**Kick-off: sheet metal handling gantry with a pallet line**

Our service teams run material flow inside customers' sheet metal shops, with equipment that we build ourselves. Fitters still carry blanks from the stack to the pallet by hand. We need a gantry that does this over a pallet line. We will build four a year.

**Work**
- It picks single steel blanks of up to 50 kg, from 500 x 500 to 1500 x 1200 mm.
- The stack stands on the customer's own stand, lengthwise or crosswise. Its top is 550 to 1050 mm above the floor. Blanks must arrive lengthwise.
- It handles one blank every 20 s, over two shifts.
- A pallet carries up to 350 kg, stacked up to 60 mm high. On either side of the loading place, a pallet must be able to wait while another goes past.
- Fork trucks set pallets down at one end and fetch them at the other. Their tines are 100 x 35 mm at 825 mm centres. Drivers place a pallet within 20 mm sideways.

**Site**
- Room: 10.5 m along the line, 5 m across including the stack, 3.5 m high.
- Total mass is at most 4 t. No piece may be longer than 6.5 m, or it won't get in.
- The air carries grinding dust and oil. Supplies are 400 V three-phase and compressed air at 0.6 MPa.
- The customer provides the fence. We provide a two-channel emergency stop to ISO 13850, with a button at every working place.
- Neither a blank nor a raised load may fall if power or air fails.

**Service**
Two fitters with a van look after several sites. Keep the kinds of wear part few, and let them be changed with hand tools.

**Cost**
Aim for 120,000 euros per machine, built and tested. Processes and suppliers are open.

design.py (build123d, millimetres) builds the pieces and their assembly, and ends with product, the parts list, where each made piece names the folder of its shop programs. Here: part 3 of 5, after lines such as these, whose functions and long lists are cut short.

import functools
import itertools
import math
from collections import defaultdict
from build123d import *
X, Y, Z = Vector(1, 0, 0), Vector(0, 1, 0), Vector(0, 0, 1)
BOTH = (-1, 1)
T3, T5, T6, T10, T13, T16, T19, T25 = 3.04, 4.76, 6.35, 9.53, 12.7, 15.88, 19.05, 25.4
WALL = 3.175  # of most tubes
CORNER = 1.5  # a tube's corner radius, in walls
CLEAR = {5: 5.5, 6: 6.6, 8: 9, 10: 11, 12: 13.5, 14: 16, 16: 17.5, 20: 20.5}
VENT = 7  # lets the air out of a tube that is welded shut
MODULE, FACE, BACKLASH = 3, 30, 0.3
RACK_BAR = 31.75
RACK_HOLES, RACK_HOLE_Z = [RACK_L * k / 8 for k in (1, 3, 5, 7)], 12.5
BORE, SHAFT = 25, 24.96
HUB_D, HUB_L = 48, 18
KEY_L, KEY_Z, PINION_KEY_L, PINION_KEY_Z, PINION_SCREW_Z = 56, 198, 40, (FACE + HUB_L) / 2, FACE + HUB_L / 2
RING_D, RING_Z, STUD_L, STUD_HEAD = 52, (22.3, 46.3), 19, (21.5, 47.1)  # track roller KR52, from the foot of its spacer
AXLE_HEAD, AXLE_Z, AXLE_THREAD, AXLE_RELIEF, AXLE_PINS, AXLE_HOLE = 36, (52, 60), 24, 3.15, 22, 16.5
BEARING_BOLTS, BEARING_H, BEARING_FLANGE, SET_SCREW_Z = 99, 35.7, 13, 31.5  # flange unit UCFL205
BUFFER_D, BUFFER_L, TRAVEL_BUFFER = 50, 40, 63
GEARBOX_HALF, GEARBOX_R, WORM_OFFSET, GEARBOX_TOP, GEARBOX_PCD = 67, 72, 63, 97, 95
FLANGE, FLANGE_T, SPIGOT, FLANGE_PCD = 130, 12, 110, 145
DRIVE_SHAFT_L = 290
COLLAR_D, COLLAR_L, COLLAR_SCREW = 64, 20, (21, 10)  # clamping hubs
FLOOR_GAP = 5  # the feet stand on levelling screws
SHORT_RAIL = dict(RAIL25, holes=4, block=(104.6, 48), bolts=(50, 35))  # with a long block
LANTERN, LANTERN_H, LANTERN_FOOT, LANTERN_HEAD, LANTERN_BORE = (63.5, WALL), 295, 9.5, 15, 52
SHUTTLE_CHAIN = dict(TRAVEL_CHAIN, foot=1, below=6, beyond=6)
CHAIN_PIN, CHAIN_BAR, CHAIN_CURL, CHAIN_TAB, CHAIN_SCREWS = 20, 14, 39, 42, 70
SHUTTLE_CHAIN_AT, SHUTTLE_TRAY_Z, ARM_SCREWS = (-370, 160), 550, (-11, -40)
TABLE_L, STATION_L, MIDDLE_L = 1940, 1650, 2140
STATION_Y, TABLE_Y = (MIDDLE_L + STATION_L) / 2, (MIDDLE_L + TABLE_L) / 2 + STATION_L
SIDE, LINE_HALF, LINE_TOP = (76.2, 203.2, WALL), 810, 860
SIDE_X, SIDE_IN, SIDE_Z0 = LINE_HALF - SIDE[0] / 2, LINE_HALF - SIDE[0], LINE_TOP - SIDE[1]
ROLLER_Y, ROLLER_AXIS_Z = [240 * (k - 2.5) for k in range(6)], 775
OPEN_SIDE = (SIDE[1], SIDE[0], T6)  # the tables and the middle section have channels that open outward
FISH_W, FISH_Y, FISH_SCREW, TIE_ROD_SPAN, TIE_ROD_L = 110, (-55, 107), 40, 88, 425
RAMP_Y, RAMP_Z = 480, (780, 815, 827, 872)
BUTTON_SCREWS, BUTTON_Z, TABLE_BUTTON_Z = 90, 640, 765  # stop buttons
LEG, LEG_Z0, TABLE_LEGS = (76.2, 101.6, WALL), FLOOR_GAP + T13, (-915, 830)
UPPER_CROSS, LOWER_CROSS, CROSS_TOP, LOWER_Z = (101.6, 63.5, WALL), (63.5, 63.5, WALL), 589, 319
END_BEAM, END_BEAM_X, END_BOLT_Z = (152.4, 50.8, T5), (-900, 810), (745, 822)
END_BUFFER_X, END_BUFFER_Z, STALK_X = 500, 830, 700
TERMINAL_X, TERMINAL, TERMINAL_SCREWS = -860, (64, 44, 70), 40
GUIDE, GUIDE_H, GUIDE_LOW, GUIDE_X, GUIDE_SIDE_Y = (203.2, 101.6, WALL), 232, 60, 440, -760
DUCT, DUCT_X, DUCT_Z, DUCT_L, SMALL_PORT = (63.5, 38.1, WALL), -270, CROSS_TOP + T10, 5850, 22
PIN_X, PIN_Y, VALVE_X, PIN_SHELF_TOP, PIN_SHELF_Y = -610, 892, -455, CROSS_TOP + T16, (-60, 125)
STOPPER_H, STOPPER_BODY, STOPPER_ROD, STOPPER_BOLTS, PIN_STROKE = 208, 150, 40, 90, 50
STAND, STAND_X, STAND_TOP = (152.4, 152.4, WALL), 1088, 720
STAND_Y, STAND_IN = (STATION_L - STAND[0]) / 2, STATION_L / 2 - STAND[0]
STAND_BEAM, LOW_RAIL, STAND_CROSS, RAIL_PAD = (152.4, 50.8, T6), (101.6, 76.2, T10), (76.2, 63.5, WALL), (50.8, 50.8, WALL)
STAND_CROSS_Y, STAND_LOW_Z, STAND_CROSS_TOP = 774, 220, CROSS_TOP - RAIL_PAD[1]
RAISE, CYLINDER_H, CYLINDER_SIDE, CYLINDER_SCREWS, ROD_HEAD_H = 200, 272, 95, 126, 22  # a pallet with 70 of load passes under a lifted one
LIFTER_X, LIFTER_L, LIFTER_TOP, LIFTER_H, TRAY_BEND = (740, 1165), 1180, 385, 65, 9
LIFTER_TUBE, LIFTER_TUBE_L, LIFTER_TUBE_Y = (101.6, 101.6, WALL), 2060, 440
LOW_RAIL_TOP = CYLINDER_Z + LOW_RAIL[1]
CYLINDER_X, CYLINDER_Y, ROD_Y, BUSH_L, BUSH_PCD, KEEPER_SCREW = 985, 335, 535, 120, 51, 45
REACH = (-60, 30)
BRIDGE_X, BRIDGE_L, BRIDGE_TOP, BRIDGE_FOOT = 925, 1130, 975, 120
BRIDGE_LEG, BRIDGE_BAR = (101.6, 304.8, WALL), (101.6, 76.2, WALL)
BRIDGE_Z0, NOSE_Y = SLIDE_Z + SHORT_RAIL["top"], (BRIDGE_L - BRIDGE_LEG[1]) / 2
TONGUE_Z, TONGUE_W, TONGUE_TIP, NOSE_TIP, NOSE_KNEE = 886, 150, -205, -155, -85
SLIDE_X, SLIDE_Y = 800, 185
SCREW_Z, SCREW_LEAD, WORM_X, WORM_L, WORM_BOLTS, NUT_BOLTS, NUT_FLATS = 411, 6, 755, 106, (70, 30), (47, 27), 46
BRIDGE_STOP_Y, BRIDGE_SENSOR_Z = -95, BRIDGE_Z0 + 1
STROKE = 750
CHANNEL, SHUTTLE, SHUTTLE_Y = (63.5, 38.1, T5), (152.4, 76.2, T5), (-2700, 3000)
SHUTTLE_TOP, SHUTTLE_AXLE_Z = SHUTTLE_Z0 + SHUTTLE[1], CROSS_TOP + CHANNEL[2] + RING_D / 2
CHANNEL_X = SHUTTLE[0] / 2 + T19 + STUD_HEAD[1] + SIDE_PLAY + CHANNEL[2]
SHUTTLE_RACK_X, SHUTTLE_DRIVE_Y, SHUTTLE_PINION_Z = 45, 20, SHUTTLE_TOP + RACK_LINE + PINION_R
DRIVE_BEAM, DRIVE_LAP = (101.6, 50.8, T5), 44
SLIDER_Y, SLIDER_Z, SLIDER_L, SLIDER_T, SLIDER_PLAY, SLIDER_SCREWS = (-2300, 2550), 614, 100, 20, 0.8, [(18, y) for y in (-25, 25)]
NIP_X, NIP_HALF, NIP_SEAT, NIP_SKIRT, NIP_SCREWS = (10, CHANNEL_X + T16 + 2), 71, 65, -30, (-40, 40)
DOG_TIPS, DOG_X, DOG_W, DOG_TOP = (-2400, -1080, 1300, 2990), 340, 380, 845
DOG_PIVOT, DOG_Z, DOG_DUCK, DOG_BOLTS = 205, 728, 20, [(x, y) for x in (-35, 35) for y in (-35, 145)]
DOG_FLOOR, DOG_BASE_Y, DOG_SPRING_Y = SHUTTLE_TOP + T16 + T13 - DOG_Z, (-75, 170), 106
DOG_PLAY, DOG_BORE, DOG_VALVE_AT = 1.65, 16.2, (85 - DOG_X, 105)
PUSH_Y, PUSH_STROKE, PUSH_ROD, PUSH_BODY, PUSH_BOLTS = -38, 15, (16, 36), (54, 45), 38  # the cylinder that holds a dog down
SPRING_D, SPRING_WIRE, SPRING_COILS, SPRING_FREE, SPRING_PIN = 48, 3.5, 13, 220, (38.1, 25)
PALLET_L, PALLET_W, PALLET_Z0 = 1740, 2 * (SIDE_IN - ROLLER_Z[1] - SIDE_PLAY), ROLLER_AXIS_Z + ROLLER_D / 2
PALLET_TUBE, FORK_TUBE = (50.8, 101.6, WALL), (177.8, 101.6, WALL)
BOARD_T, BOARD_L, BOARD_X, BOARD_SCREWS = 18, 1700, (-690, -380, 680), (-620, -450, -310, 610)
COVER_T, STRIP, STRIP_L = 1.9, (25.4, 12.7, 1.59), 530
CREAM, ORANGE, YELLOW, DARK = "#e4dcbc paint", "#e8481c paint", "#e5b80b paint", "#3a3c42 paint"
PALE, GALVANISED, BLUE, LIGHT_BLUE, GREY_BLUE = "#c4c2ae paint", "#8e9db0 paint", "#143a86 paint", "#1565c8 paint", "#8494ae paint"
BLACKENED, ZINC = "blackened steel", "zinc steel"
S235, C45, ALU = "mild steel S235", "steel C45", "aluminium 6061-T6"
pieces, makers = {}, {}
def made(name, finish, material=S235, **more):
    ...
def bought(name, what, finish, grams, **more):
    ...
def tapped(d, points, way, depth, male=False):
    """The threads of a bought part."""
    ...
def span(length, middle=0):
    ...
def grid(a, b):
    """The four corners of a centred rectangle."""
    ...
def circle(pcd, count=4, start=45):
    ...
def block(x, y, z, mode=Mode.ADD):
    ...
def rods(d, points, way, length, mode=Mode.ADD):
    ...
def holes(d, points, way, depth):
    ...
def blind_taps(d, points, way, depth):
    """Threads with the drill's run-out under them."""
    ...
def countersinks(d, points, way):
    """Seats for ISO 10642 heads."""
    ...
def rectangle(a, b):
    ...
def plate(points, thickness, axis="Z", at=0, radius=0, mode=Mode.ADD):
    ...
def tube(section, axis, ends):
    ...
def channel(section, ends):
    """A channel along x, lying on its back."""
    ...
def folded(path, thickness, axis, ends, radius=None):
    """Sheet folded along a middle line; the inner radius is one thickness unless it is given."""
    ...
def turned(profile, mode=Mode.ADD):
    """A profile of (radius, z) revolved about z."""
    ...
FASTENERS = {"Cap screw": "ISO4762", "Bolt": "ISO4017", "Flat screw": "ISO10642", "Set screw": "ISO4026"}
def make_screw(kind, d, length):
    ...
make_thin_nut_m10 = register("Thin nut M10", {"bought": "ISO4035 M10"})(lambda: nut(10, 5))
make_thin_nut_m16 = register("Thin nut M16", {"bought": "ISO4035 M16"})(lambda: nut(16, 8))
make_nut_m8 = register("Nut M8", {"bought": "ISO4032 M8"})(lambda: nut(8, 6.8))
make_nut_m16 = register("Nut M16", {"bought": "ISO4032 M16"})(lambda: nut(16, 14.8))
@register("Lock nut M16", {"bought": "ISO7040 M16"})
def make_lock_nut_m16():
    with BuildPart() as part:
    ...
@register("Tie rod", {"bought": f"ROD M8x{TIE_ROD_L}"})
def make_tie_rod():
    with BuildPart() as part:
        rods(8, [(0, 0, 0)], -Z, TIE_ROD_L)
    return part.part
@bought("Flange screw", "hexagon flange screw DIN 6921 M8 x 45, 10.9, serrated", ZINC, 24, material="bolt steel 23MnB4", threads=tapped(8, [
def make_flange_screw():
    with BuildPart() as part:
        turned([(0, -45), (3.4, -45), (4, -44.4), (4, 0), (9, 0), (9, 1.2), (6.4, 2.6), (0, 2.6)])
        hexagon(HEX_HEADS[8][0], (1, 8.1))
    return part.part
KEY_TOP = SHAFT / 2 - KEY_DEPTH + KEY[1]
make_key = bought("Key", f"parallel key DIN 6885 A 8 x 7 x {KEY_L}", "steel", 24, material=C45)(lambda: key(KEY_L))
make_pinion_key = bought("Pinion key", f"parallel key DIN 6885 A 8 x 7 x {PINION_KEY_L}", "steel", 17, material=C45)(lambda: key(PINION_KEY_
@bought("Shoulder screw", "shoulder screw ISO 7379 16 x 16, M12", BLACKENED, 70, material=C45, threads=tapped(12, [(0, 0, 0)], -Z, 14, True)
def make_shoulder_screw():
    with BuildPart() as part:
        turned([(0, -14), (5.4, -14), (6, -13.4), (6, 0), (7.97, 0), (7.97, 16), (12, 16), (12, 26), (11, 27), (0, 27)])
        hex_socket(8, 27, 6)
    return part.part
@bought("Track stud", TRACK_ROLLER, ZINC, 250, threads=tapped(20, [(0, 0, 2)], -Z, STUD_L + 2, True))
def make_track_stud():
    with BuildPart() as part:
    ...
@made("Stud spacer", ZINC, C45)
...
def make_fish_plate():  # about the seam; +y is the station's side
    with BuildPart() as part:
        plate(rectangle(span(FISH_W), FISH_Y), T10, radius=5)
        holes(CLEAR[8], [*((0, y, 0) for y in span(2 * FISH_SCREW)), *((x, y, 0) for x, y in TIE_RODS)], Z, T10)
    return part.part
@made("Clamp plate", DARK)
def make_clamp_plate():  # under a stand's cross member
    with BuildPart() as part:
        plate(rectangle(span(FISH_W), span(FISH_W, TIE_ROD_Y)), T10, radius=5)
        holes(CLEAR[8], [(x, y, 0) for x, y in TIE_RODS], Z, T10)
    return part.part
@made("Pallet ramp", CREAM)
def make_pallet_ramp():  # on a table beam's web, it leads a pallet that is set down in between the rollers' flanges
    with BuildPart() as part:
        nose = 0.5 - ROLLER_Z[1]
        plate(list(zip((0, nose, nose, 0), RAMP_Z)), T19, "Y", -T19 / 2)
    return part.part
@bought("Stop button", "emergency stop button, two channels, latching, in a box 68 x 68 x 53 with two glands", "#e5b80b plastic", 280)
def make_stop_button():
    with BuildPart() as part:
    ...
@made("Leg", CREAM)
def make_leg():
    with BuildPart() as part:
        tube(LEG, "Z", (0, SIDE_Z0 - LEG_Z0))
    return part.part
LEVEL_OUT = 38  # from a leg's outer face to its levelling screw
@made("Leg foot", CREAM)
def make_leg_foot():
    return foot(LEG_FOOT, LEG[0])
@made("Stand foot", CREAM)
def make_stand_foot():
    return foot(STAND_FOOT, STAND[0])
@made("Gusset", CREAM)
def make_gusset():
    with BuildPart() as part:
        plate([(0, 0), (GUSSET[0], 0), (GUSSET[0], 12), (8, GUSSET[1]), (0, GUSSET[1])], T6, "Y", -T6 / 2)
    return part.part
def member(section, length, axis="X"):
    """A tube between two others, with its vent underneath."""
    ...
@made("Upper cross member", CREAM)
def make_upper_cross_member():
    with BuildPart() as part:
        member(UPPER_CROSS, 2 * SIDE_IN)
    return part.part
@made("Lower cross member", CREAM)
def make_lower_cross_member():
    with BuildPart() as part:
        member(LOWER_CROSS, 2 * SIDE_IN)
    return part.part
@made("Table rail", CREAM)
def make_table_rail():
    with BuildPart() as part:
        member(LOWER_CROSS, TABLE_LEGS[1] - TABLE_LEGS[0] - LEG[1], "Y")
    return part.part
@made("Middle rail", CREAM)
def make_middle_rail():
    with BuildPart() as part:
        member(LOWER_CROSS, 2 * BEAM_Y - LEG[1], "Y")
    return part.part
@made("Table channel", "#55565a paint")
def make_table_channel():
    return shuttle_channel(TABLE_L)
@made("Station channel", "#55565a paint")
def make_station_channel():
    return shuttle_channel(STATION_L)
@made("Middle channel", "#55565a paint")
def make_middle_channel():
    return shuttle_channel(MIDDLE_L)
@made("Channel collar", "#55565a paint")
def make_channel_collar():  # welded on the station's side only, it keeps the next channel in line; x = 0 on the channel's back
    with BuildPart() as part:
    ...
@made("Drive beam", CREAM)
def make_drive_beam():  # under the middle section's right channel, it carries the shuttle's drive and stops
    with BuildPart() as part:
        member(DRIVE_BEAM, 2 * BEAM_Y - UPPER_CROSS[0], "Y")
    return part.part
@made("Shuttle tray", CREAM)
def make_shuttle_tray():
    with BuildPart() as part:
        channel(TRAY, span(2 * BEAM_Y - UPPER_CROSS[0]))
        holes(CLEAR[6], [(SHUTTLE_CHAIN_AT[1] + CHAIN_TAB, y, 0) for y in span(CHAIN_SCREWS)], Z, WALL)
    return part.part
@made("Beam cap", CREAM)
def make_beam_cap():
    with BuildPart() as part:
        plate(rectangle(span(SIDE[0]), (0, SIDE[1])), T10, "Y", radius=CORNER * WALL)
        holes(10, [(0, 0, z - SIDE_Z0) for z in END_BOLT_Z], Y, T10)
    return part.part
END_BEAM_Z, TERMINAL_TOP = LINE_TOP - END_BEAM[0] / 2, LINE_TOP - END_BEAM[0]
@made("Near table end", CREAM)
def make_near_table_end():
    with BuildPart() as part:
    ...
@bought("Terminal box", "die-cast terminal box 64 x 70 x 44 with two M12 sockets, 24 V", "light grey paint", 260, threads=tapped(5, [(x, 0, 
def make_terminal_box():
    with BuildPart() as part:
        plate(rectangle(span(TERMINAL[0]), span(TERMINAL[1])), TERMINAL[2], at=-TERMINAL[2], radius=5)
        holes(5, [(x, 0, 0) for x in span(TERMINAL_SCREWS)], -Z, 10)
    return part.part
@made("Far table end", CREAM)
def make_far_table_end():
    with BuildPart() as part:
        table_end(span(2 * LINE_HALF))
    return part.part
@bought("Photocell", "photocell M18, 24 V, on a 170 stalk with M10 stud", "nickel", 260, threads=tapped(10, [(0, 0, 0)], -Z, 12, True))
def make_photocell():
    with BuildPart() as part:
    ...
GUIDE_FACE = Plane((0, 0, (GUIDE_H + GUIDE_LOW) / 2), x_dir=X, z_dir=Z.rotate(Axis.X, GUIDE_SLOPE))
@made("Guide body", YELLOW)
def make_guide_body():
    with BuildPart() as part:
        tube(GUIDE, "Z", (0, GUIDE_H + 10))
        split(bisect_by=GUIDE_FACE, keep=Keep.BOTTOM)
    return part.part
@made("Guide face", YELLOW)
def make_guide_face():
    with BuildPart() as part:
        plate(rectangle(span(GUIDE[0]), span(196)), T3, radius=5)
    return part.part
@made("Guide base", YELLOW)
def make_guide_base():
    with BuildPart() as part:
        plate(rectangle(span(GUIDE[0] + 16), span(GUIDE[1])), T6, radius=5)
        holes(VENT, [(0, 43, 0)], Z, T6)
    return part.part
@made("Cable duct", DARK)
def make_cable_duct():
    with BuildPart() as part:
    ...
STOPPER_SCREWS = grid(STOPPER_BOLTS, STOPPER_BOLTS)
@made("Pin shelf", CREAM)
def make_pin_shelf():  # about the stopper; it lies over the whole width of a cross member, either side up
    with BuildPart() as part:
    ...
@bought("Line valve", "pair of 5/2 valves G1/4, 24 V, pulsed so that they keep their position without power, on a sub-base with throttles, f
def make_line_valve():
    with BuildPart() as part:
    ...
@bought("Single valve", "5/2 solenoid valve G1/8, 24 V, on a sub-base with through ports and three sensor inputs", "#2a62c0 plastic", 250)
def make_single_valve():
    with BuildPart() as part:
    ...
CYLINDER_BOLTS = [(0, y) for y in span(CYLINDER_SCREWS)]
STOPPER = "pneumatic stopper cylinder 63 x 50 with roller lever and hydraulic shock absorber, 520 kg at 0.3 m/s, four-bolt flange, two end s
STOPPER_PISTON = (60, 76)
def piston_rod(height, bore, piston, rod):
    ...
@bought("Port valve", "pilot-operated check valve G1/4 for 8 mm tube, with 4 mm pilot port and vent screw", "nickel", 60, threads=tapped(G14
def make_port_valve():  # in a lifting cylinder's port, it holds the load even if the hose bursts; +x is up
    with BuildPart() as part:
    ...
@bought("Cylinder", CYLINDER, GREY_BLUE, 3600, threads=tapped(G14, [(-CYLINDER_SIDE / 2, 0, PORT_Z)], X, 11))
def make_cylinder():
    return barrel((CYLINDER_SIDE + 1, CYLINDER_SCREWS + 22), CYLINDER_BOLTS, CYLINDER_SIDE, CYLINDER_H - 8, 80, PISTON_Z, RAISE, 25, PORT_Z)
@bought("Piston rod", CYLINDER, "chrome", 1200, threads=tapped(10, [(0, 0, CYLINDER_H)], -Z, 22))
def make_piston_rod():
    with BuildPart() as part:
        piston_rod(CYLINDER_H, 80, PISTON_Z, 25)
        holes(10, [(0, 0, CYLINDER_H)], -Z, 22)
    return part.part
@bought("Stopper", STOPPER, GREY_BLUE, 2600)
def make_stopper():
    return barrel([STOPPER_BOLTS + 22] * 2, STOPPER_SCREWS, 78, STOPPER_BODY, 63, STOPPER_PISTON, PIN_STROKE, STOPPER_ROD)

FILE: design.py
@bought("Stop pin", STOPPER, "chrome", 1500)
def make_stop_pin():  # the pallet comes from -y; the lever stands at the end of the shock absorber's stroke
    with BuildPart() as part:
        neck, axle = STOPPER_BODY + 8, STOPPER_H - 10
        piston_rod(neck, 63, STOPPER_PISTON, STOPPER_ROD)
        block(span(44), (-16, 24), (neck - 2, neck + 18))
        plate([(-12, neck), (12, neck), (12, neck + 26), (-4, axle + 4), (-14, axle)], 24, "X", -12)
        rods(20, [(-20, 10 - STOPPER_ROD / 2, axle)], X, 40)
        rods(16, [(0, 0, neck + 22)], Y, 46)
    return part.part


ROD_HEAD_D = 38
ROD_HEAD_OUTSIDE = [(ROD_HEAD_D / 2 - 1, 0), (ROD_HEAD_D / 2, 1), (ROD_HEAD_D / 2, ROD_HEAD_H - 1), (ROD_HEAD_D / 2 - 1, ROD_HEAD_H)]
ROD_HEAD_INSIDE = [(6, 0), (CLEAR[10] / 2, 0.5), (CLEAR[10] / 2, ROD_HEAD_H - 0.5), (6, ROD_HEAD_H)]


@made("Rod head", ZINC, C45)
def make_rod_head():
    with BuildPart() as part:
        turned(ROD_HEAD_OUTSIDE + ROD_HEAD_INSIDE[::-1])
    return part.part


# ---------------------------------------------------------------- stations

@made("Stand post", CREAM)
def make_stand_post():
    with BuildPart() as part:
        tube(STAND, "Z", (0, STAND_TOP - T6 - LEG_Z0))
    return part.part


@made("Stand cap", CREAM)
def make_stand_cap():
    with BuildPart() as part:
        plate(rectangle(span(STAND[0]), span(STAND[1])), T6, radius=CORNER * WALL)
    return part.part


@made("Stand beam", CREAM)
def make_stand_beam():
    with BuildPart() as part:
        tube(STAND_BEAM, "Y", span(2 * STAND_IN))
        holes(BORE, [(0, y, -STAND_BEAM[1] / 2) for y in span(2 * ROD_Y)], Z, STAND_BEAM[1])
        holes(6, [(0, y, STAND_BEAM[1] / 2) for y in span(2 * (ROD_Y - KEEPER_SCREW))], -Z, STAND_BEAM[2])
    return part.part


@made("Low rail", CREAM)
def make_low_rail():
    with BuildPart() as part:
        tube(LOW_RAIL, "Y", span(2 * STAND_IN))
        holes(BORE, [(0, y, LOW_RAIL[1] / 2) for y in span(2 * ROD_Y)], -Z, LOW_RAIL[2])
    return part.part


@made("Cylinder seat", CREAM)
def make_cylinder_seat():  # about the cylinder; it is welded under a low rail
    with BuildPart() as part:
        plate(rectangle((-55, STAND_X - CYLINDER_X + 30), span(CYLINDER_SCREWS + 34)), T13, radius=8)
        holes(8, [(x, y, 0) for x, y in CYLINDER_BOLTS], Z, T13)
    return part.part


@made("Stand cross member", CREAM)
def make_stand_cross_member():
    with BuildPart() as part:
        member(STAND_CROSS, 2 * STAND_X - STAND[0])
    return part.part


@made("Beam stool", CREAM)
def make_beam_stool():
    with BuildPart() as part:
        tube((SIDE[0], STAND_CROSS[0], WALL), "Z", (0, SIDE_Z0 - STAND_CROSS_TOP))
        holes(VENT, [(-SIDE[0] / 2, 0, 60)], X, WALL)
    return part.part


@made("Channel pad", CREAM)
def make_channel_pad():
    with BuildPart() as part:
        tube(RAIL_PAD, "X", span(2 * CHANNEL_X + 20))
    return part.part


GUIDE_ROD_Z0 = LOW_RAIL_TOP - LOW_RAIL[1] + LOW_RAIL[2]


@made("Guide rod", "steel", "bearing steel 100Cr6")
def make_guide_rod():
    with BuildPart() as part:
        rods(SHAFT, [(0, 0, 0)], -Z, STAND_TOP - GUIDE_ROD_Z0)
        blind_taps(10, [(0, 0, 0)], -Z, 20)
    return part.part


@made("Rod keeper", DARK)
def make_rod_keeper():
    with BuildPart() as part:
        plate(rectangle(span(44), (-KEEPER_SCREW - 18, 22)), T6, radius=6)
        holes(CLEAR[10], [(0, 0, 0)], Z, T6)
        holes(CLEAR[6], [(0, -KEEPER_SCREW, 0)], Z, T6)
    return part.part


BUSH_SEAT = 2.9
BUSH_SCREWS = [(x, y + s * ROD_Y) for x, y in circle(BUSH_PCD) for s in BOTH]


@bought("Guide bush", f"flanged plain bush 25 x 40 x {BUSH_L}, bronze with graphite plugs", "bronze", 880)
def make_guide_bush():
    with BuildPart() as part:
        rods(62, [(0, 0, 0)], Z, 8)
        rods(40 - 0.02, [(0, 0, 0)], -Z, BUSH_L - 8)
        holes(BORE + 0.1, [(0, 0, 8)], -Z, BUSH_L)
        holes(CLEAR[5], [(x, y, 0) for x, y in circle(BUSH_PCD)], Z, 8)
        holes(9, [(x, y, BUSH_SEAT) for x, y in circle(BUSH_PCD)], Z, 8)
    return part.part


LIFTER_MID = sum(LIFTER_X) / 2
TRAY_PATH = [(LIFTER_X[0] - LIFTER_MID + T6 / 2, -LIFTER_H), (LIFTER_X[0] - LIFTER_MID + T6 / 2, -T6 / 2),
             (LIFTER_X[1] - LIFTER_MID - T6 / 2, -T6 / 2), (LIFTER_X[1] - LIFTER_MID - T6 / 2, -LIFTER_H)]


@made("Lifter tray", ORANGE)
def make_lifter_tray():
    with BuildPart() as part:
        folded(TRAY_PATH, T6, "Y", span(LIFTER_L), TRAY_BEND)
        stand = STAND_X - LIFTER_MID
        holes(40.6, [(stand, y, 0) for y in span(2 * ROD_Y)], -Z, T6)
        holes(5, [(stand + x, y, 0) for x, y in BUSH_SCREWS], -Z, T6)
        holes(CLEAR[10], [(CYLINDER_X - LIFTER_MID, y, 0) for y in span(2 * CYLINDER_Y)], -Z, T6)
    return part.part


@made("Tray end", ORANGE)
def make_tray_end():  # also the ribs under the rails and over the cross tubes
    with BuildPart() as part:
        half = (LIFTER_X[1] - LIFTER_X[0]) / 2 - T6
        plate([(-half, -LIFTER_H), (half, -LIFTER_H), (half, -T6 - TRAY_BEND), (half - TRAY_BEND, -T6), (TRAY_BEND - half, -T6), (-half, -T6 - TRAY_BEND)], T6, "Y", -T6 / 2)
    return part.part


@made("Lifter tube", ORANGE)
def make_lifter_tube():
    with BuildPart() as part:
        tube(LIFTER_TUBE, "X", span(LIFTER_TUBE_L))
    return part.part


BRIDGE_SENSOR_X = [BRIDGE_X + end + side * (BRIDGE_FOOT / 2 + T13) for side, end in zip(BOTH, REACH)]


@made("Bridge stop", ORANGE)
def make_bridge_stop():
    with BuildPart() as part:
        plate(rectangle(span(90), (0, BRIDGE_SENSOR_Z + 14 - LIFTER_TOP)), T13, "X")
        holes(18, [(0, 0, BRIDGE_SENSOR_Z - LIFTER_TOP)], X, T13)
    return part.part


@made("Worm bracket", ORANGE)
def make_worm_bracket():  # about the lead screw
    with BuildPart() as part:
        plate(rectangle(span(100), (LIFTER_TOP - SCREW_Z, 29)), T13, "X")
        holes(33, [(0, 0, 0)], X, T13)
        holes(CLEAR[6], [(0, y, z) for y, z in grid(*WORM_BOLTS)], X, T13)
    return part.part


WORM_MOTOR = "worm geared motor 0.37 kW, 400 V, 7:1, with encoder and keyed hollow shaft 18"


@bought("Worm gearmotor", WORM_MOTOR, BLUE, 7800, threads=tapped(6, [(0, y, z) for y, z in grid(*WORM_BOLTS)], -X, 12))
def make_worm_gearmotor():
    with BuildPart() as part:
        plate(rectangle(span(90), span(48)), 14, "X", -14, 6)
        rods(46, [(0, 0, 0)], -X, 30)
        plate(rectangle(span(100), (-72, 50)), WORM_L - 30, "X", -WORM_L, 14)
        rods(104, [(-72, 50, -40)], Y, 210)
        block((-160, -120), (120, 190), (-72, -8))
        holes(30.1, [(0, 0, 0)], -X, WORM_L)
        holes(66.1, [(-55.95, 0, 0)], -X, 24.1)
        holes(6, [(0, y, z) for y, z in grid(*WORM_BOLTS)], -X, 12)
    return part.part


@bought("Worm wheel", WORM_MOTOR, "bronze", 700)
def make_worm_wheel():
    with BuildPart() as part:
        rods(30, [(0, 0, 0)], -X, WORM_L)
        rods(66, [(-56, 0, 0)], -X, 24)
        holes(18.02, [(0, 0, 0)], -X, WORM_L)
        block((-WORM_L, 0), span(6.02), (0, 11.8), Mode.SUBTRACT)
    return part.part


LEAD_SET = "trapezoidal lead screw Tr 30 x 6 with keyed and threaded end and bronze flange nut"
NUT_X, LEAD_THREAD = BRIDGE_X + BRIDGE_FOOT / 2 + T13, 24


@bought("Lead screw", LEAD_SET, "steel", 1700, threads=tapped(16, [(1 - WORM_L, 0, 0)], -X, LEAD_THREAD, True))
def make_lead_screw():
    with BuildPart() as part:
        rods(30, [(0, 0, 0)], X, NUT_X + REACH[1] + 45 - WORM_X)
        rods(18, [(0, 0, 0)], -X, WORM_L - 1)
        rods(16, [(1 - WORM_L, 0, 0)], -X, LEAD_THREAD)
        block((-95, -15), span(6), (0, 11.5))
    return part.part


@bought("Lead nut", LEAD_SET, "bronze", 420)
def make_lead_nut():
    with BuildPart() as part:
        rods(68, [(0, 0, 0)], X, 12)
        block((0, 12), span(68), span(NUT_FLATS), Mode.INTERSECT)
        rods(40, [(0, 0, 0)], X, 42)
        holes(30.1, [(0, 0, 0)], X, 42)
        holes(CLEAR[6], [(0, y, z) for y, z in grid(*NUT_BOLTS)], X, 12)
    return part.part


@made("Nut lug", ORANGE)
def make_nut_lug():  # about the lead screw
    with BuildPart() as part:
        plate(rectangle(span(90), (-NUT_FLATS / 2, BRIDGE_Z0 + T13 - SCREW_Z)), T13, "X", radius=5)
        holes(33, [(0, 0, 0)], X, T13)
        holes(6, [(0, y, z) for y, z in grid(*NUT_BOLTS)], X, T13)
    return part.part


BRIDGE_BOLTS = [(x, y + s * SLIDE_Y) for x, y in grid(*SHORT_RAIL["bolts"]) for s in BOTH]


@made("Bridge foot", ORANGE)
def make_bridge_foot():
    with BuildPart() as part:
        plate(rectangle(span(BRIDGE_FOOT), span(BRIDGE_L + 16)), T13, radius=6)
        holes(CLEAR[6], [(x, y, 0) for x, y in BRIDGE_BOLTS], Z, T13)
        holes(2 * VENT, [(0, y, 0) for y in span(2 * NOSE_Y)], Z, T13)
    return part.part


@made("Bridge leg", ORANGE)
def make_bridge_leg():
    with BuildPart() as part:
        tube(BRIDGE_LEG, "Z", (0, BRIDGE_TOP - T5 - BRIDGE_Z0 - T13))
    return part.part


@made("Bridge bar", ORANGE)
def make_bridge_bar():
    with BuildPart() as part:
        member(BRIDGE_BAR, BRIDGE_L - 2 * BRIDGE_LEG[1], "Y")
    return part.part


NOSE_H = BRIDGE_TOP - TONGUE_Z - T25
NOSE_SLOPE = math.atan2(NOSE_H - T5, NOSE_KNEE - NOSE_TIP - 4)
HOOD_PATH = [(BRIDGE_LEG[0] / 2, NOSE_H - T5 / 2), (NOSE_KNEE, NOSE_H - T5 / 2),
             (NOSE_KNEE - (NOSE_H - T5 / 2 * (1 + math.cos(NOSE_SLOPE))) / math.tan(NOSE_SLOPE), T5 / 2 * math.cos(NOSE_SLOPE))]


@made("Nose hood", ORANGE)
def make_nose_hood():  # z = 0 on the tongue
    with BuildPart() as part:
        folded(HOOD_PATH, T5, "Y", span(BRIDGE_LEG[1]))
    return part.part


@made("Nose cheek", ORANGE)
def make_nose_cheek():
    with BuildPart() as part:
        top, knee = NOSE_H - T5, NOSE_KNEE + T5 / 2 * math.tan(NOSE_SLOPE / 2)
        slope = lambda drop: (knee - drop / math.tan(NOSE_SLOPE), top - drop)
        plate([(-BRIDGE_LEG[0] / 2, 0), (-BRIDGE_LEG[0] / 2, top), (knee + 3, top), slope(2), slope(top - 4), (slope(top - 4)[0], 0)], T6, "Y", -T6 / 2)
    return part.part


@made("Tongue", ORANGE, "structural steel S355")
def make_tongue():
    with BuildPart() as part:
        half = [(-BRIDGE_LEG[0] / 2, BRIDGE_LEG[1] / 2), (NOSE_TIP, BRIDGE_LEG[1] / 2), (NOSE_TIP, TONGUE_W / 2), (TONGUE_TIP + 15, TONGUE_W / 2), (TONGUE_TIP, TONGUE_W / 2 - 12)]
        plate(half + [(x, -y) for x, y in half[::-1]], T25)
    return part.part


# ---------------------------------------------------------------- shuttle

@made("Shuttle beam", ORANGE)
def make_shuttle_beam():
    with BuildPart() as part:
        tube(SHUTTLE, "Y", SHUTTLE_Y)
    return part.part


@made("Dog pad", ORANGE)
def make_dog_pad():
    return tapped_pad(8, (110, DOG_BASE_Y[1] - DOG_BASE_Y[0]), T16, [(x, y - sum(DOG_BASE_Y) / 2) for x, y in DOG_BOLTS])


@made("Axle pad", ORANGE)
def make_axle_pad():
    with BuildPart() as part:
        plate(rectangle(span(90), span(44)), T19, "X")
        holes(20, [(0, 0, 0)], X, T19)
    return part.part


SLIDER_OUT = CHANNEL_X - CHANNEL[2] - SLIDER_PLAY - SHUTTLE[0] / 2


def slider_plate(x, thickness, d):
    with BuildPart() as part:
        plate(rectangle((x, 32), span(SLIDER_L - 20)), thickness)
        holes(d, [(x, y, 0) for x, y in SLIDER_SCREWS], Z, thickness)
    return part.part


@made("Slider shelf", ORANGE)
def make_slider_shelf():  # x = 0 on the shuttle's side
    return slider_plate(0, T10, 8)


@made("Slider cap", ZINC)
def make_slider_cap():  # it spreads the screws' force over the acetal
    return slider_plate(4, T5, CLEAR[8])


@made("Slider", "white plastic", "acetal (POM)")
def make_slider():  # it guides the shuttle on the channel's web, and keeps the rollers' studs off it
    with BuildPart() as part:
        half = [(6, SLIDER_L / 2), (SLIDER_OUT - 5, SLIDER_L / 2), (SLIDER_OUT, SLIDER_L / 2 - 25)]
        plate(half + [(x, -y) for x, y in half[::-1]], SLIDER_T)
        holes(CLEAR[8], [(x, y, 0) for x, y in SLIDER_SCREWS], Z, SLIDER_T)
    return part.part


ARM_Y, ARM_Z = SHUTTLE_CHAIN_END.Y + HEAD_TAB, (SHUTTLE_TOP + T10, SHUTTLE_CHAIN_END.Z - SHUTTLE_CHAIN["h"] / 2 - T6)
ARM_PATH = [(0, T6 / 2), (-100, T6 / 2), (-100 - ARM_Z[1] + ARM_Z[0], ARM_Z[1] - ARM_Z[0] + T6 / 2), (SHUTTLE_CHAIN_AT[0] - 55, ARM_Z[1] - ARM_Z[0] + T6 / 2)]


@made("Chain arm", ORANGE)
def make_chain_arm():  # carries the head of the shuttle's chain
    with BuildPart() as part:
        folded(ARM_PATH, T6, "Y", span(50))
        holes(CLEAR[6], [(x, 0, 0) for x in ARM_SCREWS], Z, T6)
        holes(6, [(x, 0, ARM_Z[1] - ARM_Z[0]) for x in span(CHAIN_SCREWS, SHUTTLE_CHAIN_AT[0])], Z, T6)
    return part.part


@made("Shuttle drive plate", CREAM)
def make_shuttle_drive_plate():  # about the pinion; it laps the drive beam on either side of the motor
    with BuildPart() as part:
        low, edge, (a, b) = CROSS_TOP - DRIVE_LAP - SHUTTLE_PINION_Z, NIP_SEAT, span(90, WORM_OFFSET)
        plate([(-edge, edge), (edge, edge), (edge, NIP_SKIRT - 5), (170, NIP_SKIRT - 35), (170, low), (b, low), (b, low + 30), (a, low + 30), (a, low), (-edge, low)], T16, "Y")
        gearbox_seat(T16)
        blind_taps(5, [(x, T16 / 2, edge) for x in NIP_SCREWS], -Z, 12)
    return part.part


NIP_PATH = [(-NIP_HALF, NIP_SKIRT), (-NIP_HALF, NIP_SEAT + T3 / 2), (NIP_HALF, NIP_SEAT + T3 / 2), (NIP_HALF, NIP_SKIRT)]


@made("Nip guard", DARK)
def make_nip_guard():  # over the shuttle's pinion, down to 5 above its rack
    with BuildPart() as part:
        folded(NIP_PATH, T3, "X", NIP_X)
        holes(CLEAR[5], [(CHANNEL_X + T16 / 2, y, NIP_SEAT) for y in NIP_SCREWS], Z, T3)
    return part.part


@made("Nip guard end", DARK)
def make_nip_guard_end():
    with BuildPart() as part:
        plate(rectangle(span(2 * NIP_HALF + T3), (NIP_SKIRT, NIP_SEAT + T3)), T3, "X", radius=2 * T3)
    return part.part


SHUTTLE_FACES = (DOG_TIPS[1] - DOG_PIVOT + DOG_BASE_Y[1] + STROKE + BUFFER_L, DOG_TIPS[2] - DOG_PIVOT + DOG_BASE_Y[0] - STROKE - BUFFER_L)
SHUTTLE_STOP = {name: (x, DOG_Z + DOG_FLOOR - T13 / 2 - CROSS_TOP) for name, x in (("buffer", 45), ("sensor", 92))}


@made("Shuttle stop", CREAM)
def make_shuttle_stop():
    with BuildPart() as part:
        plate([(0, -DRIVE_LAP), (30, -DRIVE_LAP), (115, 60), (115, 128), (0, 128)], T13, "Y", -T13 / 2)
        for d, (x, z) in ((10, SHUTTLE_STOP["buffer"]), (18, SHUTTLE_STOP["sensor"])):
            holes(d, [(x, -T13 / 2, z)], Y, T13)
    return part.part


DOG_H, DOG_FLAT = DOG_TOP - DOG_Z, 130
DOG_PATH = [(DOG_PIVOT - DOG_FLAT - DOG_H + T5 / 2, 0), (DOG_PIVOT - DOG_FLAT, DOG_H - T5 / 2), (DOG_PIVOT - T5 / 2, DOG_H - T5 / 2), (DOG_PIVOT - T5 / 2, DOG_H - 50)]
DOG_CHEEK_X = DOG_W / 2 - T13


@made("Dog flap", PALE)
def make_dog_flap():  # about the pivot
    with BuildPart() as part:
        folded(DOG_PATH, T5, "X", span(DOG_W))
    return part.part

@made("Dog cheek", PALE)
def make_dog_cheek():
    """Its toe stands on the base when the dog is up, its heel when it has ducked."""
    with BuildPart() as part:
        top, back, knee = DOG_H - T5, DOG_PIVOT - T5, DOG_PIVOT - DOG_FLAT + T5 / 2 * math.tan(math.pi / 8)
        duck = math.radians(DOG_DUCK)
        heel = (DOG_FLOOR + 95 * math.sin(duck)) / math.cos(duck)
        plate([(knee - top, 0), (knee - 3, top - 3), (knee + 4, top), (back - 6, top), (back, top - 6), (back, DOG_H - 50), (95, heel), (-10, DOG_FLOOR + 8), (-20, DOG_FLOOR), (knee - top, DOG_FLOOR)], T13, "X")
        holes(12, [(0, 0, 0)], X, T13)
    return part.part


PUSHER, PUSH_SCREWS, PUSH_PISTON = f"compact pneumatic cylinder 40 x {PUSH_STROKE}, spring return, with two end sensors", grid(PUSH_BOLTS, PUSH_BOLTS), (-38, -28)


@bought("Dog cylinder", PUSHER, "aluminium", 300, threads=tapped(6, [(x, y, 0) for x, y in PUSH_SCREWS], -Z, 12))
def make_dog_cylinder():  # under the base; it lifts the flap's tail, so that the dog passes under a waiting pallet
    with BuildPart() as part:
        plate(rectangle(span(PUSH_BODY[0]), span(PUSH_BODY[0])), PUSH_BODY[1], at=-PUSH_BODY[1], radius=6)
        holes(40, [(0, 0, PUSH_PISTON[0])], Z, PUSH_PISTON[1] - PUSH_PISTON[0] + PUSH_STROKE)
        holes(PUSH_ROD[0] + 0.1, [(0, 0, 0)], -Z, -PUSH_PISTON[1])
        holes(6, [(x, y, 0) for x, y in PUSH_SCREWS], -Z, 12)
    return part.part


@bought("Dog rod", PUSHER, "chrome", 130)
def make_dog_rod():
    with BuildPart() as part:
        piston_rod(PUSH_ROD[1], 40, PUSH_PISTON, PUSH_ROD[0])
    return part.part


@made("Dog base", ORANGE)
def make_dog_base():
    with BuildPart() as part:
        a, b = DOG_BASE_Y
        plate([(-DOG_X - 55, a), (DOG_W / 2 + 30, a), (DOG_W / 2 + 30, b - 60), (DOG_W / 2 - 30, b), (-DOG_X - 55, b)], T13, radius=6)
        holes(CLEAR[8], [(x - DOG_X, y, 0) for x, y in DOG_BOLTS], Z, T13)
        holes(PUSH_ROD[0] + 4, [(0, PUSH_Y, 0)], Z, T13)
        holes(CLEAR[6], [(x, PUSH_Y + y, 0) for x, y in PUSH_SCREWS], Z, T13)
        holes(6, [(DOG_VALVE_AT[0], y, 0) for y in span(VALVE_SCREWS, DOG_VALVE_AT[1])], Z, T13)
    return part.part


@made("Dog lug", ORANGE)
def make_dog_lug():  # a dog's two lugs are drilled in line after welding, and so are its two cheeks
    with BuildPart() as part:
        plate([(-32, DOG_FLOOR), (32, DOG_FLOOR), (20, 14), (10, 24), (-10, 24), (-20, 14)], T13, "X")
        holes(DOG_BORE, [(0, 0, 0)], X, T13)
    return part.part


@made("Spring pin", PALE)
def make_spring_pin():
    with BuildPart() as part:
        rods(SPRING_PIN[0], [(0, 0, 0)], Z, SPRING_PIN[1])
    return part.part


SPRING_L = DOG_H - T5 - DOG_FLOOR


@made("Dog spring", BLACKENED, "spring steel")
def make_dog_spring():
    with BuildPart() as part:
        rods(SPRING_D, [(0, 0, 0)], Z, SPRING_L)
        holes(SPRING_D - 2 * SPRING_WIRE, [(0, 0, 0)], Z, SPRING_L)
    return part.part


# ---------------------------------------------------------------- pallet and loose covers

@made("Fork tube", GALVANISED)
def make_fork_tube():
    with BuildPart() as part:
        tube(FORK_TUBE, "X", span(PALLET_W))
        holes(6, [(x, 0, FORK_TUBE[1] / 2) for x in BOARD_SCREWS], -Z, WALL)  # three threads are enough: the plywood gives at a fifth of their strength
    return part.part


PALLET_CORNER_L = PALLET_L / 2 - NOSE_Y - FORK_TUBE[0] / 2


@made("Pallet side", GALVANISED)
def make_pallet_side():
    with BuildPart() as part:
        member(PALLET_TUBE, 2 * NOSE_Y - FORK_TUBE[0], "Y")
    return part.part


@made("Pallet corner", GALVANISED)
def make_pallet_corner():
    with BuildPart() as part:
        member(PALLET_TUBE, PALLET_CORNER_L - PALLET_TUBE[0], "Y")
    return part.part


@made("Pallet end", GALVANISED)
def make_pallet_end():
    with BuildPart() as part:
        tube(PALLET_TUBE, "X", span(PALLET_W))
    return part.part


def board(edges):
    with BuildPart() as part:
        plate(rectangle(edges, span(BOARD_L)), BOARD_T, at=-BOARD_T)
        seats = [(x, y, 0) for x in BOARD_SCREWS if edges[0] < x < edges[1] for y in span(2 * NOSE_Y)]
        holes(CLEAR[6], seats, -Z, BOARD_T)
        countersinks(6, seats, -Z)
    return part.part


@made("Narrow board", "#8a6444 paint", "plywood")
def make_narrow_board():
    return board((BOARD_X[0], BOARD_X[1] - 2))


@made("Wide board", "#8a6444 paint", "plywood")
def make_wide_board():
    return board((BOARD_X[1] + 2, BOARD_X[2]))


@made("Flat cover", ORANGE, "steel DC01")
def make_flat_cover():
    with BuildPart() as part:
        plate(rectangle(span(845), span(610)), COVER_T, radius=3)
    return part.part


RIDGE_PATH = [(-445, COVER_T / 2), (0, 65), (260, COVER_T / 2)]


@made("Ridge cover", ORANGE, "steel DC01")
def make_ridge_cover():
    with BuildPart() as part:
        folded(RIDGE_PATH, COVER_T, "Y", span(330))
    return part.part


@made("Cover strip", "#aebcbc paint", ALU)
def make_cover_strip():
    with BuildPart() as part:
        channel(STRIP, span(STRIP_L))
    return part.part


@made("Notched cover", ORANGE, "steel DC01")
def make_notched_cover():
    with BuildPart() as part:
        plate([(0, 0), (250, 0), (250, 190), (450, 190), (450, 0), (500, 0), (500, 825), (0, 825)], COVER_T, "X", radius=3)
    return part.part


@made("Clipped cover", ORANGE, "steel DC01")
def make_clipped_cover():
    with BuildPart() as part:
        plate([(0, 0), (310, 0), (450, 190), (450, 700), (0, 700)], COVER_T, "X", radius=3)
    return part.part


# ================================================================ where each copy stands, and the order of the work

places, bodies = defaultdict(list), defaultdict(list)
joins, joints, couples, stops, drives, springs, loops, followers, cables, order = ([] for _ in range(10))
boxes = {}


def facing(point, way, x_dir=None):
    """A place whose z points that way."""
    return Plane(point, x_dir=x_dir, z_dir=way).location


def half_turn(side):
    return Rot(0, 0, 0 if side > 0 else 180)

@functools.cache
def corners(name):
    box = makers[name]().bounding_box()
    return list(itertools.product(*zip(box.min, box.max)))


def touch(a, b):
    """Whether the boxes of two copies share a face or more."""
    gaps = sorted(max(boxes[a][0][i] - boxes[b][1][i], boxes[b][0][i] - boxes[a][1][i]) for i in range(3))
    return gaps[2] < 0.3 and gaps[1] < -2


class Group:
    """Pieces that are put together aside, in coordinates of their own."""

    def __init__(self, name, body="frame", at=Location()):
        self.name, self.body, self.at, self.steps, self.welded = name, body, at, [], []

    def point(self, p):
        return [round(v, 3) for v in (self.at * Pos(p)).position]

    def way(self, direction):
        return [round(v, 4) for v in (self.at * Pos(direction)).position - self.at.position]

    def step(self, copies, way, travel):
        moves = {"path": [self.way(move) for move in way]} if isinstance(way, list) else {"from": self.way(way), "travel": travel}
        self.steps.append({"put": list(copies), **moves})

    def add(self, name, spots, body=None):
        copies = []
        for spot in spots:
            places[name].append(place := self.at * (spot if isinstance(spot, Location) else Pos(spot)))
            copies.append(copy := f"{name}-{len(places[name])}")
            bodies[body or self.body].append(copy)
            points = [(place * Pos(p)).position for p in corners(name)]
            boxes[copy] = [[f(tuple(p)[i] for p in points) for i in range(3)] for f in (min, max)]
        return copies

    def put(self, name, spots, way=Z, travel=100, body=None):
        self.step(copies := self.add(name, spots, body), way, travel)
        return copies

    def put_unit(self, parts, spot, way, travel):
        """A bought unit: (piece, body) for each part, or (piece, body, its own place)."""
        copies = [self.add(name, [spot * own[0] if own else spot], body)[0] for name, body, *own in parts]
        self.step(copies, way, travel)
        return copies

    def weld(self, name, spots, way=Z, travel=100, to=None):
        """MIG fillets and butt seams to the pieces of this weldment that it meets."""
        copies = self.put(name, spots, way, travel)
        joins.extend([new, old, "weld"] for new in copies for old in to or self.welded if touch(new, old))
        self.welded += copies
        return copies

    def screws(self, kind, d, length, points, way, body=None, singly=False, path=None):
        name = f"{kind} M{d}x{length}"
        pieces[name], makers[name] = {"bought": f"{FASTENERS[kind]} M{d}x{length}"}, functools.partial(make_screw, kind, d, length)
        lots = [[p] for p in points] if singly else [points]
        return [copy for lot in lots for copy in self.put(name, [facing(p, way) for p in lot], path or way, length + 2, body)]

    def fit(self, other, way=Z, travel=100):
        order.append({"group": other.name, "steps": other.steps})
        self.step(["@" + other.name], way, travel)

    def joint(self, name, kind, on, at, axis, **more):
        joints.append({"name": name, "type": kind, "on": on, "moves": more.pop("moves", name), "at": self.point(at), "axis": self.way(axis), **more})

    def roller(self, name, point, way):
        """A flanged roller with its bearing, on an axle whose shoulder is drawn onto a face."""
        unit, spot = Group(name, name, self.at), facing(point, way)
        tyre = unit.put("Roller", [spot], way)[0]
        joins.append([unit.put("Needle bearing", [spot], way, 50)[0], tyre, "press"])
        unit.put("Roller axle", [spot], way, 100, self.body)
        self.fit(unit, way, AXLE_THREAD + 2)
        self.joint(name, "hinge", self.body, point, way)

    def stud(self, spot, body, spacer=True):
        """A track roller with its spacer, for a group that turns with the ring. Gives the ring."""
        way = Plane(spot).z_dir
        ring = self.put_unit([("Track stud", body), ("Track ring", None)], spot, way, 10)[1]
        if spacer:
            self.put("Stud spacer", [spot], -way, STUD_L + STUD_HEAD[0] + 2, body)
        return ring

    def track_roller(self, name, point, way, path=None, body=None):
        unit = Group(name, name, self.at)
        unit.stud(facing(point, way), body or self.body)
        self.fit(unit, path or way, STUD_L + 2)
        self.joint(name, "hinge", body or self.body, point, way)

    def flange_bearing(self, body, spot, way, aside=None):
        self.put_unit([("Bearing housing", None), ("Bearing insert", body)], spot, way, 30)
        if aside:
            self.steps[-1]["aside"] = aside
        self.screws("Bolt", 14, 30, [(spot * Pos(x, 0, BEARING_FLANGE)).position for x in span(BEARING_BOLTS)], way)
        return spot

    def keyed_shaft(self, name, body, spot, key_z=KEY_Z, travel=DRIVE_SHAFT_L + 10):
        """With its key, pushed in through the gearbox. Gives both."""
        unit, axes = Group(body, body, self.at), Plane(spot)
        copies = unit.put(name, [spot]) + unit.put("Key", [spot * Pos(0, 0, key_z)], axes.x_dir, 10)
        self.fit(unit, axes.z_dir, travel)
        return copies

    def lock_shaft(self, body, shaft_copy, hub, collar, bearings=(), path=None):
        """Draws the clamping hub shut, and sets the bearings' screws on the shaft."""
        self.screws("Cap screw", 8, 25, [(collar * Pos(*COLLAR_SCREW, COLLAR_L / 2)).position], Plane(collar).y_dir, body, path=path)
        joins.append([hub, shaft_copy, "clamp"])
        for spot, way in itertools.product(bearings, SET_SCREW_WAYS):
            top = spot * facing(way * (SHAFT / 2 + 5) + Z * SET_SCREW_Z, way)
            self.screws("Set screw", 6, 5, [top.position], Plane(top).z_dir, body)

    def pinion(self, body, spot):
        """Keyed to a shaft's end, with a set screw on the key."""
        axes = Plane(spot)
        self.put("Pinion key", [spot * Pos(0, 0, PINION_KEY_Z)], axes.x_dir, 10, body)
        gear = self.put("Pinion", [spot], -axes.z_dir, FACE + HUB_L + 2, body)[0]
        self.screws("Set screw", 6, 8, [(spot * Pos(KEY_TOP + 8, 0, PINION_SCREW_Z)).position], axes.x_dir, body)
        return gear

    def gearbox(self, kind, axis_name, spot, hub_side, way, travel, keyway=0):
        """Gives its output, its input and the place of its clamping hub. keyway: the angle at which the output stands."""
        turn = half_turn(-hub_side) * Rot(0, keyway, 0)
        parts = [(f"{kind} case", None), (f"{kind} output", f"{axis_name} shaft", turn), (f"{kind} input", f"{axis_name} rotor", Pos(-WORM_OFFSET, 0, 0))]
        return *self.put_unit(parts, spot, way, travel)[1:], spot * turn * OUTPUT_COLLAR.location

    def motor(self, axis_name, spot, coupled=False):
        """coupled: the spacer coupling is fixed on its shaft first."""
        axes, name, rotor = Plane(spot), axis_name.capitalize(), f"{axis_name} rotor"
        unit = Group(f"{axis_name} motor", self.body, self.at) if coupled else self
        parts = unit.put_unit([(f"{name} motor", None), (f"{name} rotor", rotor)], spot, axes.z_dir, 60)
        if coupled:
            end = spot * Pos(0, 0, -LANTERN_H)
            unit.put("Spacer coupling", [end], -axes.z_dir, 50, rotor)
            unit.screws("Set screw", 6, 8, [(end * Pos(COUPLING_SCREW - X * 0.5)).position], axes.x_dir, rotor)
            self.fit(unit, axes.z_dir, LANTERN_H + 60)
        self.screws("Bolt", 8, 25, [(spot * Pos(x, y, FLANGE_T)).position for x, y in MOTOR_BOLTS], axes.z_dir, singly=True)
        self.joint(rotor, "hinge", self.body, spot.position, axes.z_dir)
        return parts

    def rack(self, name, spot, way, settable=False):
        copy, out = self.put(name, [spot], way, 40)[0], -Plane(spot).y_dir
        seats = [(spot * Pos(x, -RACK_BAR / 2, RACK_HOLE_Z)).position for x in rack_holes(RACK_LENGTHS[name])]
        if settable:
            self.put("Flange screw", [facing(p, out) for p in seats], out, 47)
        else:
            self.screws("Flat screw", 8, 45, seats, out)
        return copy

    def idler(self, name, stud, path, spacer=True):
        """A gear on a track roller, which is brought to its hole along that path and screwed in."""
        gear, way = Group(name, name), Plane(stud).z_dir
        ring = gear.stud(stud, self.body, spacer)
        copy = gear.put("Idler", [stud], way, 40)[0]
        joins.append([copy, ring, "press"])
        self.fit(gear, path)
        self.joint(name, "hinge", self.body, stud.position, Y)
        return copy

    def level(self, points, top, singly=False):
        """Levelling screws that stand on the floor, with their lock nuts."""
        self.put("Thin nut M16", [(x, y, top) for x, y in points], Z, 20)
        self.screws("Bolt", 16, 40, [(x, y, 40) for x, y in points], Z, singly=singly)

    def cylinder(self, case, rod, spot, body, bolts, way=Z):
        parts = self.put_unit([(case, None), (rod, body)], spot, way, 30)
        self.screws("Bolt", 8, 20, [(spot * Pos(x, y, 10)).position for x, y in bolts], Z)
        return parts

    def valve(self, name, spot):
        self.put(name, [spot], Z, 30)
        self.screws("Cap screw", 6, 12, [(spot * Pos(x, 0, 6)).position for x in span(VALVE_SCREWS)], Z)

    def button_pads(self, point, way):
        self.pads("Frame pad", [Vector(point) + way.cross(Z) * x for x in span(BUTTON_SCREWS)], way)

    def stop_button(self, point, way):
        seat = Vector(point) + way * T10
        self.put("Stop button", [facing(seat, Z, way.cross(Z))], way, 100)
        self.screws("Cap screw", 6, 12, [seat + way * 3 + way.cross(Z) * x for x in span(BUTTON_SCREWS)], way)

    def pads(self, name, points, way):
        self.weld(name, [facing(p, way, Y if way.X else X) for p in points], way, 20)

    def bushes(self, name, wall, points, way):
        joins.extend([bush, wall, "press"] for bush in self.put(name, [facing(p, way) for p in points], way, 12))


class Chain:
    """A cable chain from one body to another, link by link."""

    # A run of links that never bends is one piece

    laid = {}

    def __init__(self, name, size, fixed, moving, start):
        self.name, self.size, self.fixed, self.moving, self.start = name, size, fixed, moving, start
        self.count, self.step = size["below"] + size["bend"] - 1 + size["beyond"], 180 / size["bend"]
        self.stations = []
        Chain.laid[name] = self

    def curl(self, k, moved=0):
        """The angle of hinge k when the moving end has gone so far away from the bend."""
        first = self.size["below"] - moved / (2 * self.size["pitch"])
        return self.step * max(0, min(k + 1, first + self.size["bend"]) - max(k, first))

    def lay(self, onto, foot_name, link_name, head_name):
        """A chain that lies in a tray ends in a straight run and a link that dips to its head."""
        chain, pitch, dip, axis = Group(self.name), self.size["pitch"], self.size.get("dip", 0), Plane(self.start).y_dir
        runs = [(link_name, 1)] * self.count + ([("Travel chain run", self.size["head"]), (link_name, 1)] if dip else [])
        copies, on = chain.add(foot_name, [self.start], self.fixed), self.fixed
        self.stations += [(on, self.start), (on, self.start * Pos((self.size["foot"] - 0.5) * pitch, 0, 0))]
        spot = self.start * Pos(self.size["foot"] * pitch, 0, 0)
        for k, (name, length) in enumerate(runs):
            angle, body = self.curl(k) + (dip if k == len(runs) - 1 else 0), f"{self.name} link {k + 1}"
            spot *= Rot(0, angle, 0)
            copies += chain.add(name, [spot], body)
            chain.joint(body, "hinge", on, spot.position, axis, range=[-angle, CHAIN_CURL - angle], limp=True)
            self.stations.append((body, spot * Pos(length * pitch / 2, 0, 0)))
            spot, on = spot * Pos(length * pitch, 0, 0), body
        copies += chain.add(head_name, [spot * Rot(0, -dip, 0)], self.moving)
        if not dip:
            self.stations += [(self.moving, spot * Pos(k * pitch, 0, 0)) for k in (0.5, self.size["head"])]
        loops.append({"between": [on, self.moving], "at": chain.point(spot.position), "axis": chain.way(axis)})
        chain.step(copies[::2], Z, 100)
        chain.steps.append({"put": copies[1::2], "in_place": "opened"})  # the eyes snap over the pins
        onto.fit(chain, Z, 400)

    def pose(self, moved, stroke):
        steered = [k for k in range(self.count) if min(self.curl(k), self.curl(k, stroke)) < self.step]
        return {f"{self.name} link {k + 1}": round(self.curl(k, moved) - self.curl(k), 3) for k in steered}

    def lane(self, y, z=0):
        return [(body, (spot * Pos(0, y, z)).position, Plane(spot).x_dir) for body, spot in self.stations]


def per_mm(radius):
    """Degrees that a wheel turns for each millimetre that it rolls."""
    return math.degrees(1 / radius)


def couple(follows, drive, ratio, between, **more):
    couples.append({"follows": follows, "drive": drive, "ratio": ratio, "between": between, **more})


def drive(joint, by, rated, peak, speed, brake=False):
    drives.append({"joint": joint, "by": by, "rated": rated, "peak": peak, "speed": speed, "brake": brake})


def stop(joint, at, a, b):
    stops.append({"joint": joint, "at": at, "between": [a, b]})


def legs_and_feet(frame, foot_name, section, x, ys):
    """The feet of four legs, each with two gussets outward. Gives the levelling screws' places."""
    sides = list(itertools.product(BOTH, ys))
    for side, y in sides:
        frame.weld(foot_name, [Pos(side * x, y, FLOOR_GAP) * half_turn(side)], -Z, 30)
        for g in span(section[1] - 4 * T6, y):
            frame.weld("Gusset", [Pos(side * (x + section[0] / 2), g, LEG_Z0) * half_turn(side)], X * side, 90)
    return [(side * (x + section[0] / 2 + LEVEL_OUT), y) for side, y in sides]


def roller_beams(frame, names, channel_name, seams, wall=OPEN_SIDE[2]):
    """seams: the ends at which the next section follows. Gives the two beams and the two channels."""
    channels = frame.weld(channel_name, [facing((s * CHANNEL_X, 0, CROSS_TOP + CHANNEL[0] / 2), X * -s, Y) for s in BOTH], Z, 100)
    beams = [frame.weld(name, [Pos(s * SIDE_X, 0, SIDE_Z0 + SIDE[1] / 2) * half_turn(s)])[0] for s, name in zip(BOTH, names)]
    for y in seams:
        out = math.copysign(1, y)
        frame.weld("Fish pad", [(x, y - out * FISH_SCREW, LINE_TOP - wall - T10) for x in span(2 * SIDE_X)], Y * out, 2 * FISH_SCREW, beams)
    return beams, channels


def rollers(frame, nuts=True):
    for side, y in itertools.product(BOTH, ROLLER_Y):
        frame.roller(f"roller {len(places['Roller']) + 1}", (side * SIDE_IN, y, ROLLER_AXIS_Z), X * -side)
        if nuts:
            frame.put("Nut M16", [facing((side * (SIDE_IN + OPEN_SIDE[2]), y, ROLLER_AXIS_Z), X * side)], X * side, 30)


def pin_shelf(frame, x, y, member_y):
    """Its valve's end points to the line's middle, its long side to the cross member."""
    inward, back = -math.copysign(1, x), math.copysign(1, member_y - y)
    frame.weld("Pin shelf", [facing((x, y, PIN_SHELF_TOP - T16 / 2), Z * inward * back, X * inward)], Z, 30)


def stopper(frame, name, x, y, behind, valve):
    """behind: 1 if the pallet meets it from -y."""
    parts = frame.cylinder("Stopper", "Stop pin", Pos(x, y, PIN_SHELF_TOP) * half_turn(behind), name, STOPPER_SCREWS)
    frame.valve(valve, Pos(math.copysign(VALVE_X, x), y, PIN_SHELF_TOP))
    frame.joint(name, "slide", "frame", (x, y, PIN_SHELF_TOP), Z, range=[0, PIN_STROKE])
    drive(name, parts, 1800, 1870, 200)
    for at in (0, PIN_STROKE):
        stop(name, at, *parts)


def trestle(frame, ys, rail):
    """Two cross frames on legs, with a low rail each side."""
    frame.weld(rail, [(s * SIDE_X, sum(ys) / 2, LOWER_Z) for s in BOTH])
    for side, y in zip(BOTH, ys):
        frame.weld("Leg", [(s * SIDE_X, y, LEG_Z0) for s in BOTH], Y * side, 150)
        frame.weld("Upper cross member", [(0, y, CROSS_TOP - UPPER_CROSS[1] / 2)], Y * side, 150)
        frame.weld("Lower cross member", [(0, y, LOWER_Z)], Y * side, 150)
    return legs_and_feet(frame, "Leg foot", LEG, SIDE_X, ys)


def yellow_guide(frame, beam, spot):
    guide = Group(f"guide {len(places['Guide base']) + 1}", at=frame.at * spot)
    base = guide.weld("Guide base", [(0, 0, 0)])[0]
    guide.weld("Guide body", [(0, 0, T6)])
    guide.weld("Guide face", [Pos(0, 0, T6) * GUIDE_FACE.location], GUIDE_FACE.z_dir, to=guide.welded[1:])
    frame.fit(guide)
    joins.append([base, beam, "weld"])


def table(end):
    """A table whose outer end is at its own -y. Gives it, and one of the pallet's buffers."""
    word = "far" if end > 0 else "near"
    frame = Group(f"{word} table", at=Pos(0, end * TABLE_Y, 0) * half_turn(-end))
    feet = trestle(frame, TABLE_LEGS, "Table rail")
    frame.pads("Frame pad", [(-end * DUCT_X, TABLE_LEGS[1], CROSS_TOP)], Z)
    far_stop = (PIN_X, TABLE_Y - STATION_Y - PIN_Y)
    if end > 0:
        pin_shelf(frame, *far_stop, TABLE_LEGS[1])
    beams, _ = roller_beams(frame, ("Left table beam", "Right table beam"), "Table channel", [TABLE_L / 2])
    for side in BOTH:
        frame.weld("Pallet ramp", [Pos(side * SIDE_IN, y, 0) * half_turn(side) for y in span(2 * RAMP_Y)], X * -side, 40, beams)
    button = (end * (SIDE_IN + OPEN_SIDE[2]), 0, TABLE_BUTTON_Z)
    frame.button_pads(button, X * end)
    face = -TABLE_L / 2 - T10
    frame.weld("Beam cap", [(s * SIDE_X, face, SIDE_Z0) for s in BOTH], -Y)

    closer, web, flange = Group(f"{word} table end", at=frame.at), face - END_BEAM[2], face - END_BEAM[1] / 2
    end_beam = closer.put(f"{word.capitalize()} table end", [facing((0, face, END_BEAM_Z), -Y, X)], -Y)[0]
    if end > 0:
        for side, beam in zip(BOTH, beams):
            yellow_guide(closer, end_beam, Pos(side * GUIDE_X, flange, LINE_TOP) * Rot(0, 0, 180))
            yellow_guide(frame, beam, Pos(side * SIDE_X, GUIDE_SIDE_Y, LINE_TOP) * Rot(0, 0, -90 * side))
    else:
        closer.put("Terminal box", [(TERMINAL_X, flange, TERMINAL_TOP)], -Z, 20)
        closer.screws("Cap screw", 5, 12, [(x, flange, TERMINAL_TOP + END_BEAM[2]) for x in span(TERMINAL_SCREWS, TERMINAL_X)], Z)
        closer.put("Photocell", [(STALK_X, flange, LINE_TOP)], Z, 20)
        closer.put("Thin nut M10", [facing((STALK_X, flange, LINE_TOP - END_BEAM[2]), -Z)], -Z, 10)
    buffers = closer.put("Buffer", [facing((x, face, END_BUFFER_Z), Y) for x in span(2 * END_BUFFER_X)], Y, 20)
    closer.put("Thin nut M10", [facing((x, web, END_BUFFER_Z), -Y) for x in span(2 * END_BUFFER_X)], -Y, 10)

    frame.level(feet, LEG_Z0)
    rollers(frame)
    frame.stop_button(button, X * end)
    if end > 0:
        stopper(frame, "far stop", *far_stop, -1, "Single valve")
    frame.fit(closer, -Y)
    frame.screws("Bolt", 10, 16, [(x, web, z) for x in span(2 * SIDE_X) for z in END_BOLT_Z], -Y)
    return frame, buffers[0]
